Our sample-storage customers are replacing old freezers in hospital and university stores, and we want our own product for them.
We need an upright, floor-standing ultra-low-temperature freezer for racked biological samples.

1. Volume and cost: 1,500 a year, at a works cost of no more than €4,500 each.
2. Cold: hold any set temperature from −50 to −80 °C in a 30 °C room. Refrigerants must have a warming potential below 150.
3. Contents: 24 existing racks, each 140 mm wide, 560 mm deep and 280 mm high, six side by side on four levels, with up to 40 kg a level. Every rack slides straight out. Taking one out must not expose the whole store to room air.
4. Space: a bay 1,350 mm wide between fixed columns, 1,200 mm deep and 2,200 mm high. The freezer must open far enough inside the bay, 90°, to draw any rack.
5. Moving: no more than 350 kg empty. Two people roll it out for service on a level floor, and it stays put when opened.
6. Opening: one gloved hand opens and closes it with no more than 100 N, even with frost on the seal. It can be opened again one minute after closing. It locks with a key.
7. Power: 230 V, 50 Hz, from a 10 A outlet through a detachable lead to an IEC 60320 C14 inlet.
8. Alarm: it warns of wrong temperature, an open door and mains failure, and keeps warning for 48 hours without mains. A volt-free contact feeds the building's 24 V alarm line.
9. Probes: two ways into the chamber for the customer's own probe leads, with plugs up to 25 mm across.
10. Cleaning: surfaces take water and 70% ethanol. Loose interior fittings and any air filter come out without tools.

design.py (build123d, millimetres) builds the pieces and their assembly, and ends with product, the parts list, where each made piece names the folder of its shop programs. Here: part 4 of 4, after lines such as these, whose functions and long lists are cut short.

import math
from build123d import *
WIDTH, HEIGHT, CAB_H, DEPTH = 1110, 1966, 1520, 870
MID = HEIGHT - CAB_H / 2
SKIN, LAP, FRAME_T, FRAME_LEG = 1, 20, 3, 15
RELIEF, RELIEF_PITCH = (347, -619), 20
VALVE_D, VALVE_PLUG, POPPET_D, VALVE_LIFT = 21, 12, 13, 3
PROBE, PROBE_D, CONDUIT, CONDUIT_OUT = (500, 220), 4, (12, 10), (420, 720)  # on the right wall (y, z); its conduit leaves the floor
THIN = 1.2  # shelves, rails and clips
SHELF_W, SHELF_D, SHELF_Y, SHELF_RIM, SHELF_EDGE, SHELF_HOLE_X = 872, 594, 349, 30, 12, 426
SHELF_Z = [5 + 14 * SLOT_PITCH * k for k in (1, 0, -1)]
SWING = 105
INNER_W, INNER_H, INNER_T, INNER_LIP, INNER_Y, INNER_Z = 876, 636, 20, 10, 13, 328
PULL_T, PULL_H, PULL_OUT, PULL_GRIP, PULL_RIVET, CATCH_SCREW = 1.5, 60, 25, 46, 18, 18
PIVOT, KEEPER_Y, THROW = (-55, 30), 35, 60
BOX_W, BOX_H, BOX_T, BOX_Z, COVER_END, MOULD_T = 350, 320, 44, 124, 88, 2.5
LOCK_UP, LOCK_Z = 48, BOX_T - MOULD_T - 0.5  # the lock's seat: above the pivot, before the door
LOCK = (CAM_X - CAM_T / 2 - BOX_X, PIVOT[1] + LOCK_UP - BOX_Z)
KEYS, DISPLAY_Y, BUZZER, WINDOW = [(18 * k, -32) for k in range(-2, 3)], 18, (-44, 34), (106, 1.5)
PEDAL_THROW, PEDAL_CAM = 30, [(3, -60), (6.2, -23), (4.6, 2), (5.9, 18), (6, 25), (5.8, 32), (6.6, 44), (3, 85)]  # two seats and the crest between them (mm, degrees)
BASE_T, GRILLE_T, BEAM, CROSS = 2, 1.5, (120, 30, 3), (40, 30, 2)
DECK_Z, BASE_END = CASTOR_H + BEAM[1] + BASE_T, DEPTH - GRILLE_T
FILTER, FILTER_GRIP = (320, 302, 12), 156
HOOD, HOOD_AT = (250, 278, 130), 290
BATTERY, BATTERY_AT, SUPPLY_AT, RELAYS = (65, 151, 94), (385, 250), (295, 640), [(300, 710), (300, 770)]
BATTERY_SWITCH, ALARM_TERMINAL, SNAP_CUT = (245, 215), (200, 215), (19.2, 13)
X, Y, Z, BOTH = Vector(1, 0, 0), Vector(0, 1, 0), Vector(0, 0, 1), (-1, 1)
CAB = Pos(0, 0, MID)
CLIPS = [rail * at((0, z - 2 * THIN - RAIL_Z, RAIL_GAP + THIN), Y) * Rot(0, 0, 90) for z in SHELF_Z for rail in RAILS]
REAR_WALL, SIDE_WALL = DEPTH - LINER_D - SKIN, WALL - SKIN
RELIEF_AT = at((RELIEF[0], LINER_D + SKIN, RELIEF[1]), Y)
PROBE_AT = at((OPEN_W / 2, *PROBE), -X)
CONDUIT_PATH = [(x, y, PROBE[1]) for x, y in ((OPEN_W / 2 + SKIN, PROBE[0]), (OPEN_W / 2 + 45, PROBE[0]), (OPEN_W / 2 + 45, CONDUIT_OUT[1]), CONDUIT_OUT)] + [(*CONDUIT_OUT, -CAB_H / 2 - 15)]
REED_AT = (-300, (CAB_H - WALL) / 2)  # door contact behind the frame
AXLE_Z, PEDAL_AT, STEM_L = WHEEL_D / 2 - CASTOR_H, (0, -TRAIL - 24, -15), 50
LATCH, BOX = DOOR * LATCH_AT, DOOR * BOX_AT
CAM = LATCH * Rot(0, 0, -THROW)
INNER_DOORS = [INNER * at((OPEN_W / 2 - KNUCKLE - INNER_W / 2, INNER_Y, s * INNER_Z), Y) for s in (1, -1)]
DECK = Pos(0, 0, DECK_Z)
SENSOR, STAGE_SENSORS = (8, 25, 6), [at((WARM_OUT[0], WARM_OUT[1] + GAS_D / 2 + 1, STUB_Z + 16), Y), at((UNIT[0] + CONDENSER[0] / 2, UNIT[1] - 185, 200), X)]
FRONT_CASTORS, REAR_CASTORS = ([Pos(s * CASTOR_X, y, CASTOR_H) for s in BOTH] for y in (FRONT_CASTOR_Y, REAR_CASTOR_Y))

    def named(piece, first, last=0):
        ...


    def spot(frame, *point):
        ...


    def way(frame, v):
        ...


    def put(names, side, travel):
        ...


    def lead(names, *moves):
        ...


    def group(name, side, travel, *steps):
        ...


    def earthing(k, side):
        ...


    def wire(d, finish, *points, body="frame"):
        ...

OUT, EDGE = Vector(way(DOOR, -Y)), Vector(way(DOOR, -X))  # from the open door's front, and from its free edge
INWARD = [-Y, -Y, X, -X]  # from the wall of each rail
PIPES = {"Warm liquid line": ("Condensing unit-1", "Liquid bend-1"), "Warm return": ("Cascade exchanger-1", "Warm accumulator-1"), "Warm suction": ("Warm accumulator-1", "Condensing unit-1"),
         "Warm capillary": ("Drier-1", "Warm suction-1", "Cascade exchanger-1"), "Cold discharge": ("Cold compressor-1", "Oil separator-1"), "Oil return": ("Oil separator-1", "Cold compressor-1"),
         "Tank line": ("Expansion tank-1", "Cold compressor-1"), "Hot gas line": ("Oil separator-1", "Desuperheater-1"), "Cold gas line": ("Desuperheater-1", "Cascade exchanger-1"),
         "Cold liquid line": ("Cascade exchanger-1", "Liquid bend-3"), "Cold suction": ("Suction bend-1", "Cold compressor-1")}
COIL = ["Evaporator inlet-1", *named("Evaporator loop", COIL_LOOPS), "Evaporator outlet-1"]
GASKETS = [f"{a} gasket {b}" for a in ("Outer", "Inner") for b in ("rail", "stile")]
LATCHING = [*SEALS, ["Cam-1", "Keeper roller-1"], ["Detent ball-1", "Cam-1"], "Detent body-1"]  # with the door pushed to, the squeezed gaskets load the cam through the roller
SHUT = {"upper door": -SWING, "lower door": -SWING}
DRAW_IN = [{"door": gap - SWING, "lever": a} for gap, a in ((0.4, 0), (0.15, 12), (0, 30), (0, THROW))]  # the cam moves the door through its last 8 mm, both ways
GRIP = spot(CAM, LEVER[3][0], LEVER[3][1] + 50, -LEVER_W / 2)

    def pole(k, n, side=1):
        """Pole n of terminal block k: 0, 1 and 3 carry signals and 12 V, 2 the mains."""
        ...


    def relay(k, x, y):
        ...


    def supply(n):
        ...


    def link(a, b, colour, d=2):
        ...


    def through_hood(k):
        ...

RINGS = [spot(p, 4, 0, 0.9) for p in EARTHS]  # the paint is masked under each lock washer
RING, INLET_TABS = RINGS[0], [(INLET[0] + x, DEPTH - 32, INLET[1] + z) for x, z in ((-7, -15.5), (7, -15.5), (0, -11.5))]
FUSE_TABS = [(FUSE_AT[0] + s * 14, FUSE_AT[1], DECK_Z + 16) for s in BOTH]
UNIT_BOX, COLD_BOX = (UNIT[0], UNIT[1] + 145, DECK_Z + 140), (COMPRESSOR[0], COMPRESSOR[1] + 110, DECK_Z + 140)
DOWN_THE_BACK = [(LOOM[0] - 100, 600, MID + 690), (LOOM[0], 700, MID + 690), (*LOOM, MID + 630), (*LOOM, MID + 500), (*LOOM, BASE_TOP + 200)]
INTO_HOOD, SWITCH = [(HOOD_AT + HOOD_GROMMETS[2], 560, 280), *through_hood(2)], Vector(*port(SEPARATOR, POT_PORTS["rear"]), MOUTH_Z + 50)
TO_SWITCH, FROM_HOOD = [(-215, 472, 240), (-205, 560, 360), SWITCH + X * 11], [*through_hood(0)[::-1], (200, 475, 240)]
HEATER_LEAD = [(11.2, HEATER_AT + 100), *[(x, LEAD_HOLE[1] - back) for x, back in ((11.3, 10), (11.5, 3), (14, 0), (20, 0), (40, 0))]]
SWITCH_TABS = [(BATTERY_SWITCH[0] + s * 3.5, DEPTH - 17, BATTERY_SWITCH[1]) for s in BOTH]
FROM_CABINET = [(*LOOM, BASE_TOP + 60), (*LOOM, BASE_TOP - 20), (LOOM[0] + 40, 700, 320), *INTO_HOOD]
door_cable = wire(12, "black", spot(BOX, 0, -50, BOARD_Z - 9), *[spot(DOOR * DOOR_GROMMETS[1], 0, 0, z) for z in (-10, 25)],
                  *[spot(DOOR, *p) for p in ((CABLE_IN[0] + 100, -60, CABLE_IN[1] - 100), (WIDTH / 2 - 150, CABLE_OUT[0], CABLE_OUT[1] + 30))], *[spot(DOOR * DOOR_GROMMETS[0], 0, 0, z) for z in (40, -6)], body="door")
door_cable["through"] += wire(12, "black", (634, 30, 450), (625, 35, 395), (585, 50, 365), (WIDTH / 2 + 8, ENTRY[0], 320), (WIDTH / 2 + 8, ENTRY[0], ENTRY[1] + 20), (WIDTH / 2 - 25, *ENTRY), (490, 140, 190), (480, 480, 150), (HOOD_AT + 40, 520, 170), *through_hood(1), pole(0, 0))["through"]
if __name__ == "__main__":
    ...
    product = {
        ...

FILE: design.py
        "cables": [
            door_cable,
            # mains: inlet, fuse and switch to the block; live through a relay to each compressor, the cold one's also through the pressure switch; earth to the studs of deck, grille, hood and cabinet
            link(INLET_TABS[0], pole(2, 7), "brown"), link(INLET_TABS[1], pole(2, 5), "blue"), link(INLET_TABS[2], RING, "green"),
            link(RINGS[1], RING, "green"), wire(2, "green", RINGS[2], (HOOD_AT, 540, 300), *through_hood(0), RING), wire(2, "green", RINGS[3], (365, 825, 200), RING),
            link(pole(2, 7, -1), supply(0), "brown"), link(pole(2, 5, -1), supply(1), "blue"), link(supply(2), RING, "green"),
            *[link(pole(2, 7, -1), relay(k, -1, 1), "brown") for k in (0, 1)],
            *[wire(2, colour, start, *FROM_HOOD, (box[0], 472, 240), box) for box in (UNIT_BOX, COLD_BOX) for colour, start in (("blue", pole(2, 5, -1)), ("green", RING))],
            wire(2, "brown", relay(0, -1, -1), *FROM_HOOD, (UNIT_BOX[0], 472, 240), UNIT_BOX),
            wire(2, "brown", relay(1, -1, -1), *FROM_HOOD, *TO_SWITCH), wire(2, "brown", *TO_SWITCH[::-1], (COLD_BOX[0], 472, 240), COLD_BOX),
            # 12 V (the supply is turned down to 14 to float the battery, which has its own fuse and switch), relay drive, alarm contact and sensors
            link(supply(4), pole(0, 0, -1), "red"), link(supply(3), pole(0, 1, -1), "black"),
            link((BATTERY_AT[0] - 22, BATTERY_AT[1] + 59, DECK_Z + BATTERY[2] + 5), FUSE_TABS[1], "red"), link(SWITCH_TABS[1], pole(0, 2, -1), "red"),
            wire(2, "red", FUSE_TABS[0], (330, 400, 170), *through_hood(2), (260, 680, 190), SWITCH_TABS[0]),
            wire(2, "black", (BATTERY_AT[0] + 22, BATTERY_AT[1] + 59, DECK_Z + BATTERY[2] + 5), (400, 350, 230), (340, 420, 180), *through_hood(2), pole(0, 1, -1)),
            *[step for k in (0, 1) for step in (link(relay(k, 1, -1), pole(0, 0, -1), "red"), link(relay(k, 1, 1), pole(0, 3 + k, -1), "white"))],
            *[link(pole(3, 5 + n), (ALARM_TERMINAL[0] + 5 * (n - 1), DEPTH - 11, ALARM_TERMINAL[1]), "yellow") for n in range(3)],
            wire(4, "grey", spot(CAB * PROBE_AT, 0, 0, -25), *[spot(CAB, *p) for p in CONDUIT_PATH[1:]], (*CONDUIT_OUT, 340), *INTO_HOOD, pole(1, 0, -1)),
            wire(4, "grey", (REED_AT[0], FRAME_T + 8, MID + REED_AT[1]), (-200, 200, MID + 700), *DOWN_THE_BACK, *FROM_CABINET, pole(1, 4, -1)),
            *[wire(2, colour, *[spot(CAB * RELIEF_AT, x, s, z) for x, z in HEATER_LEAD], *FROM_CABINET, pole(1, n, -1)) for s, n, colour in ((-1, 5, "red"), (1, 6, "black"))],
            *[link(pole(0, 0), pole(k, 0), "grey", 5) for k in (1, 3)],  # the door cable fans out into a bundle of cores for each block
            *[wire(4, "grey", spot(DECK * p, 0, 0, SENSOR[2]), *via, *INTO_HOOD, pole(3, n, -1)) for n, (p, via) in enumerate(zip(STAGE_SENSORS, ([(0, 710, 345), (150, 700, 310)], [(240, 400, 290)])))]],
        "order": [
            {"put": named("Cross beam", 3)}, put("Castor beam-1", -X, 30), put("Castor beam-2", X, 30), put(named("Crush tube", 6), Z, 40), put("Deck-1", Z, 30), put("Base left-1", -X, 120), put("Base right-1", X, 120),
            put("Bulkhead-1", -Y, 150), put(named("Filter guide", 2), -Y, 120), put("Earth stud-1", -Z, 60),
            *[step for k in (1, 2) for step in (put([f"{n}-{k}" for n in ("Castor stem", "Castor fork", "Castor pedal", "Brake leaf", "Front wheels")], -Z, 70), put([f"Fixed fork-{k}", f"Rear wheels-{k}"], -Z, 70))],
            put(named("Castor nut", 2), Z, 25), lead(named("Castor nut", 3, 6), Z * 25, Y * 160),
            put("Air seal-1", Y, 20), lead(["Condensing unit-1", "Condenser fan-1"], Y * 40, Z * 330), put(named("Unit bolt", 4), Z, 20),
            put([f"{n}-1" for n in ("Cold compressor", "Cascade exchanger", "Oil separator", "Desuperheater", "Warm accumulator")], Z, 330), lead("Expansion tank-1", Z * 25, X * -260), put(named("Deck nut", 15), -Z, 50),
            put(["Battery-1", "Battery fuse-1", "Power supply-1", *named("Relay", 2), *named("Terminal block", 4), "Earth washer-1"], Z, 320), put("Earth terminal-1", Z, 15), put(["Battery strap-1", "Earth nut-1"], Z, 320),
            *group("gland plate", Z, 320, "Gland plate-1", put(named("Grommet", 4, 6), -Y, 10)),
            put(named("Relay screw", 4) + named("Block screw", 10) + named("Deck screw", 5, 8), Z, 30), put(named("Supply screw", 2) + named("Relay nut", 4), -Z, 50),
            put("Cable entry-1", X, 20), lead("Entry nut-1", X * -140, Z * 300),
            *[lead(f"{p}-1", Z * 15, X * -35, Z * 260) if p in ("Warm suction", "Warm capillary") else put(f"{p}-1", Z, 260) for p in PIPES], put(["Pressure switch-1", *named("Access valve", 2)], Z, 100), put("Stage sensor-1", Y, 15), put("Stage sensor-2", X, 15), put("Drier-1", -Z, 30),
            {"put": ["Warm lagging-1"], "in_place": "opened"},
            *group("front cover", -Y, 130, "Front cover-1", lead(named("Front nut", 2), Y * -20, X * 60, Y * 40), lead(named("Front nut", 3, 4), Y * -20, X * -60, Y * 40)), put(named("Front screw", 4), Y, 15),
            *group("cabinet", Z, 260,
                   "Back-1", put(named("Stand-off", 2), Y, 20), put("Left wall-1", -X, 30), put("Right wall-1", X, 30), put("Roof-1", Z, 30),
                   put([*named("Hinge backing", 2), "Vacuum panel-2"], -X, 40), put(["Backing-1", "Vacuum panel-1"], X, 40), put("Vacuum panel-3", -Y, 40), put("Small vacuum panel-2", -Z, 40),
                   *group("liner", -Y, 900, "Liner-1", put("Liner ceiling-1", Z, 20), put("Liner bottom-1", -Z, 20),
                          put(named("Rail nut", 4), Y, 10), put(named("Rail nut", 5, 6) + named("Liner nut", 9, 12), -X, 10), put(named("Rail nut", 7, 8) + named("Liner nut", 8), X, 10),
                          put("Wall spreader-1", Y, 600), put("Ceiling spreader-1", Z, 20), put([*named("Ceiling rivet", 3), "Blanking rivet-1"], -Z, 10),
                          *group("evaporator", Y, 560, COIL[0], *[put(c, -Z, 30) for k in range(1, len(COIL)) for c in (f"Coupling-{k}", COIL[k])],
                                 put("Cold accumulator-1", Z, 30), put("Cold return-1", Z, 30), put("Reducer-1", Y, 30), put("Cold capillary-1", Y, 30)),
                          put("Relief body-1", Y, 20), put("Probe conduit-1", X, 60)),
                   *group("front frame", -Y, 480, {"put": named("Frame rail", 2)}, put(named("Frame stile", 2), -Y, 30), put(["Door contact-1", "Frame loop-1"], Y, 30)),
                   *group("floor", -Z, 260, "Floor-1", put("Earth stud-3", Z, 20), put(["Small vacuum panel-1", *named("Backing", 2, 5)], Z, 30), put("Grommet-3", -Z, 10)),
                   put(["Rear sleeve-1", "Relief sleeve-1"], Y, 220), put("Side sleeve-1", X, 120), {"put": ["Cabinet foam-1"], "in_place": "poured"}),
            put(named("Cabinet bolt", 8), -Z, 20), *earthing(3, -Z), put("Drier-2", -Z, 30),
            lead("Liquid bend-1", Z * -15, Y * 70, X * 200), lead("Liquid bend-2", Z * -15, X * 200), put(["Liquid bend-3", "Suction bend-1"], -Z, 20), {"put": ["Cold lagging-1", "Liquid lagging-1"], "in_place": "opened"},
            *group("hood", [Z * 8, Y * 320], 0, "Hood-1", put("Earth stud-4", Z, 20), *earthing(4, -Z)), put(named("Deck screw", 4), Z, 20),
            *group("grille", Y, 40, "Rear grille-1", put(["Mains inlet-1", "Battery switch-1", "Alarm terminal-1", "Earth stud-2"], Y, 40), *earthing(2, -Y)), put(named("Panel screw", 4), Y, 20), put("Filter-1", Z, 320),
            put("Left cover-1", -X, 30), put("Right cover-1", X, 30), put(named("Side screw", 4), -X, 20), put(named("Side screw", 5, 8), X, 20),
            *group("relief", Y, 220, "Relief tube-1", put("Relief heater-1", Y, 190), put("Copper wool-1", -Y, 60), put(["Relief valve-1", "Relief seal-1", "Relief poppet-1"], Y, 30)),
            *group("probe", -X, 40, "Probe bung-1", put("Chamber probe-1", -X, 40)),
            put(["Port plug-1"], -Y, 30), put(["Port plug-2"], -X, 30), put("Port plug-3", Y, 30), put("Port plug-4", X, 30),
            *[put(names, side, 30) for k, side in enumerate(INWARD, 1) for names in (named("Rail spacer", 2 * k - 1, 2 * k), f"Rail-{k}", named("Rail screw", 2 * k - 1, 2 * k))],
            *[{**put(c, INWARD[k % 4], 20), "turn": {"at": spot(CAB * CLIPS[k], -THIN / 2, 0, 2.3), "axis": list(INWARD[k % 4].cross(Z)), "angle": 90}} for k, c in enumerate(named("Shelf clip", 12))],
            *[step for k in (1, 2, 3) for step in group(f"shelf {k}", [Z * 20, Y * -680], 0, f"Shelf-{k}", put(named("Shelf pin", 2 * k - 1, 2 * k), Z, 20), put(named("Stiffener", 2 * k - 1, 2 * k), -Z, 20))],
            put(named("Magnet catch", 2), -Y, 60), put(named("Liner screw", 9, 12), X, 12),
            *[step for k in (1, 2) for step in group(f"inner door {k}", -Y, 60, f"Inner door-{k}", put(f"Pull-{k}", EDGE, 60), put(named("Pull rivet", 2 * k - 1, 2 * k), EDGE, 10),
                                                    *[put([f"Inner hinge pin leaf-{n}", f"Inner hinge door leaf-{n}"], -EDGE, 20) for n in (2 * k - 1, 2 * k)], put(named("Hinge rivet", 4 * k - 3, 4 * k), -EDGE, 10))],
            lead(named("Liner screw", 8), X * -70, Y * -100),
            *group("keeper", -X, 20, "Keeper plate-1", put("Keeper post-1", X, 25), put("Keeper roller-1", -X, 20), put("Roller ring-1", -X, 10)), put(named("Keeper screw", 2), -X, 30),
            put(named("Cabinet leaf", 2), X, 20), put(named("Hinge pin", 2), Z, 70), put(named("Hinge screw", 4), X, 30),
            *group("door", Z, 60,
                   "Door skin-1", put(named("Housing nut", 4) + named("Backing", 6, 7) + named("Hinge backing", 3, 4) + ["Vacuum panel-4"], -OUT, 110), put("Grommet-1", -EDGE, 10), put("Grommet-2", OUT, 10),
                   *group("door frame", -OUT, 30, {"put": named("Door rail", 2)}, put(named("Door stile", 2), -OUT, 30), put(["Door sheet-1", "Door magnet-1"], OUT, 30)), {"put": ["Door foam-1"], "in_place": "poured"},
                   put(named("Door leaf", 2), -EDGE, 30), put(["Bush-1", "Bush-3"], -Z, 20), put(["Bush-2", "Bush-4"], Z, 20), put(named("Hinge screw", 5, 8), -EDGE, 30),
                   *group("lock", EDGE, 40, "Latch shim-1", put(["Lock barrel-1", "Lock plug-1"], OUT, 30), put("Lock nut-1", -OUT, 45), lead("Lock tongue-1", OUT * -2.5, EDGE * 60)),
                   *group("latch plate", EDGE, 30, "Latch plate-1", put("Pivot-1", -EDGE, 45), put("Stop pin-1", EDGE, 20), put(["Detent body-1", "Detent ball-1"], -EDGE, 30)), put(named("Latch screw", 4), EDGE, 30),
                   *group("cam", EDGE, 40, "Cam-1", put("Cam bush-1", -EDGE, 30), put("Cam bush-2", EDGE, 30)), put("Pivot clip-1", -OUT, 25),
                   *group("controller", OUT, 60, "Controller housing-1", put("Window-1", OUT, 10),
                          *group("board", -OUT, 50, "Board-1", *[put([f"Key switch-{k}", f"Key button-{k}"], OUT, 10) for k in range(1, 6)]), put(named("Board screw", 4), -OUT, 40)),
                   put(named("Housing screw", 4), OUT, 60), put("Lever-1", way(CAM, -Y), 80), put(named("Lever screw", 2), EDGE, 30),
                   put("Latch cover-1", EDGE, 50), put(named("Cover screw", 3), -EDGE, 25)),
            *[put(named(g, 2), -OUT, 20) for g in GASKETS]],
        "show": [{"move": SHUT, "seconds": 1.1}, {"move": DRAW_IN[0], "seconds": 1.3}, *[{"move": step, "seconds": 0.25} for step in DRAW_IN[1:]], {"move": {"fan": 720}, "light": True, "seconds": 0.8, "steady": True},
                 *[{"move": step, "seconds": 0.25} for step in DRAW_IN[2::-1]], {"move": {"door": 0}, "seconds": 1.2}, {"move": {"upper door": 0, "lower door": 0}, "seconds": 1}],
        "carries": [{"on": [c], "newtons": 490} for c in named("Shelf", 3) + ["Liner bottom-1"]],
        "spec": {
            "grams": 313000, "volts": 230, "watts": 1600, "range_c": [-86, 32], "meets": ["water", "ethanol"], "mates": [],
            "wetted": ["Liner-1", "Liner bottom-1", "Shelf-1", "Inner door-1", "Door sheet-1"],
            "loads": [{"joint": "lever", "newtons": 100}], "hot": {"Relief heater-1": 45, "Desuperheater-1": 90},
            "flows": [{"of": "air", "bar": 0.02, "in": spot(CAB * RELIEF_AT, 4.5, 0, REAR_WALL + 3), "out": spot(CAB * RELIEF_AT, 1.5 * RELIEF_PITCH, 0, 1), "open": {"relief": VALVE_LIFT}, "shut": {"relief": 0}, "bore": 2.5}],
            "acts": [
                {"act": "unlock", "mate": "key", "grip": "Lock plug-1", "at": spot(BOX, *LOCK, LOCK_Z + 2.5), "hold": "Deck-1", "by": ["lock wafers"], "curve": [[0, 150], [45, 80], [90, 150]], "source": "worked"},
                {"act": "freezer latch", "joint": "lever", "from": THROW, "to": 0, "grip": "Lever-1", "at": GRIP, "hold": "Deck-1", "by": [*LATCHING, "ice"],
                 "curve": [[60, 44], [57, 50], [54, 44], [48, 40], [36, 25], [24, 11], [20, 12], [9, 20], [3, 5], [0, 0]], "source": "worked"},
                {"act": "door", "joint": "door", "from": DRAW_IN[0]["door"], "to": 0, "grip": "Lever-1", "at": GRIP, "hold": "Deck-1", "by": ["suction", ["Bush-1", "Hinge pin-1"], ["Bush-3", "Hinge pin-2"]],
                 "curve": [[-104.6, 20], [-103, 5], [0, 2]], "source": "worked"},
                {"act": "inner door", "joint": "upper door", "from": -SWING, "to": 0, "grip": "Pull-1", "at": spot(INNER_DOORS[0], INNER_W / 2 - 25, 0, -PULL_OUT), "hold": "Deck-1", "by": ["Magnet catch-1"],
                 "curve": [[-105, 40], [-104.8, 6], [-104, 0.5], [0, 0.5]], "source": "worked"},
                {"act": "slide a rack", "mate": "freezer rack", "grip": "Shelf-2", "at": [0, SHELF_Y - SHELF_D / 2, MID + SHELF_Z[1]], "hold": "Deck-1", "by": ["frost", "the rack's weight"], "curve": [[0, 35], [10, 22], [560, 20]], "source": "worked"},
                {"act": "freezer latch shut", "joint": "lever", "from": 0, "to": THROW, "grip": "Lever-1", "at": GRIP, "hold": "Deck-1", "by": [*LATCHING, "back pressure"],
                 "curve": [[0, 21], [5, 17], [15, 23], [18, 51], [21, 63], [30, 57], [42, 49], [54, 40], [60, 35]], "source": "worked"},
                {"act": "key press", "joint": "key 3", "from": 0, "to": 0.3, "grip": "Key button-3", "at": spot(BOX, *KEYS[2], BOX_T + 2.5), "hold": "Deck-1", "by": ["the switch's dome"], "curve": [[0, 0.5], [0.2, 2.6], [0.3, 1.5]], "source": "worked"},
                {"act": "lift", "joint": "filter", "from": 0, "to": FILTER[1], "grip": "Filter-1", "at": [0, -38, DECK_Z - BASE_T + FILTER[1]], "hold": "Deck-1", "by": [], "curve": [[0, 3], [FILTER[1], 3]], "source": "worked"},
                {"act": "castor brake", "joint": "brake 1", "from": 0, "to": PEDAL_THROW, "grip": "Castor pedal-1", "at": spot(FRONT_CASTORS[0] * Pos(PEDAL_AT), 0, -20, 3), "hold": "Deck-1", "by": [["Brake leaf-1", "Castor pedal-1"], ["Brake leaf-1", "Front wheels-1"]],
                 "curve": [[0, 12], [4, 30], [8, 61], [13, 60], [17, 29], [22, 50], [25, 22], [27, -4], [29, -30], [30, -25]], "source": "worked"}]}}
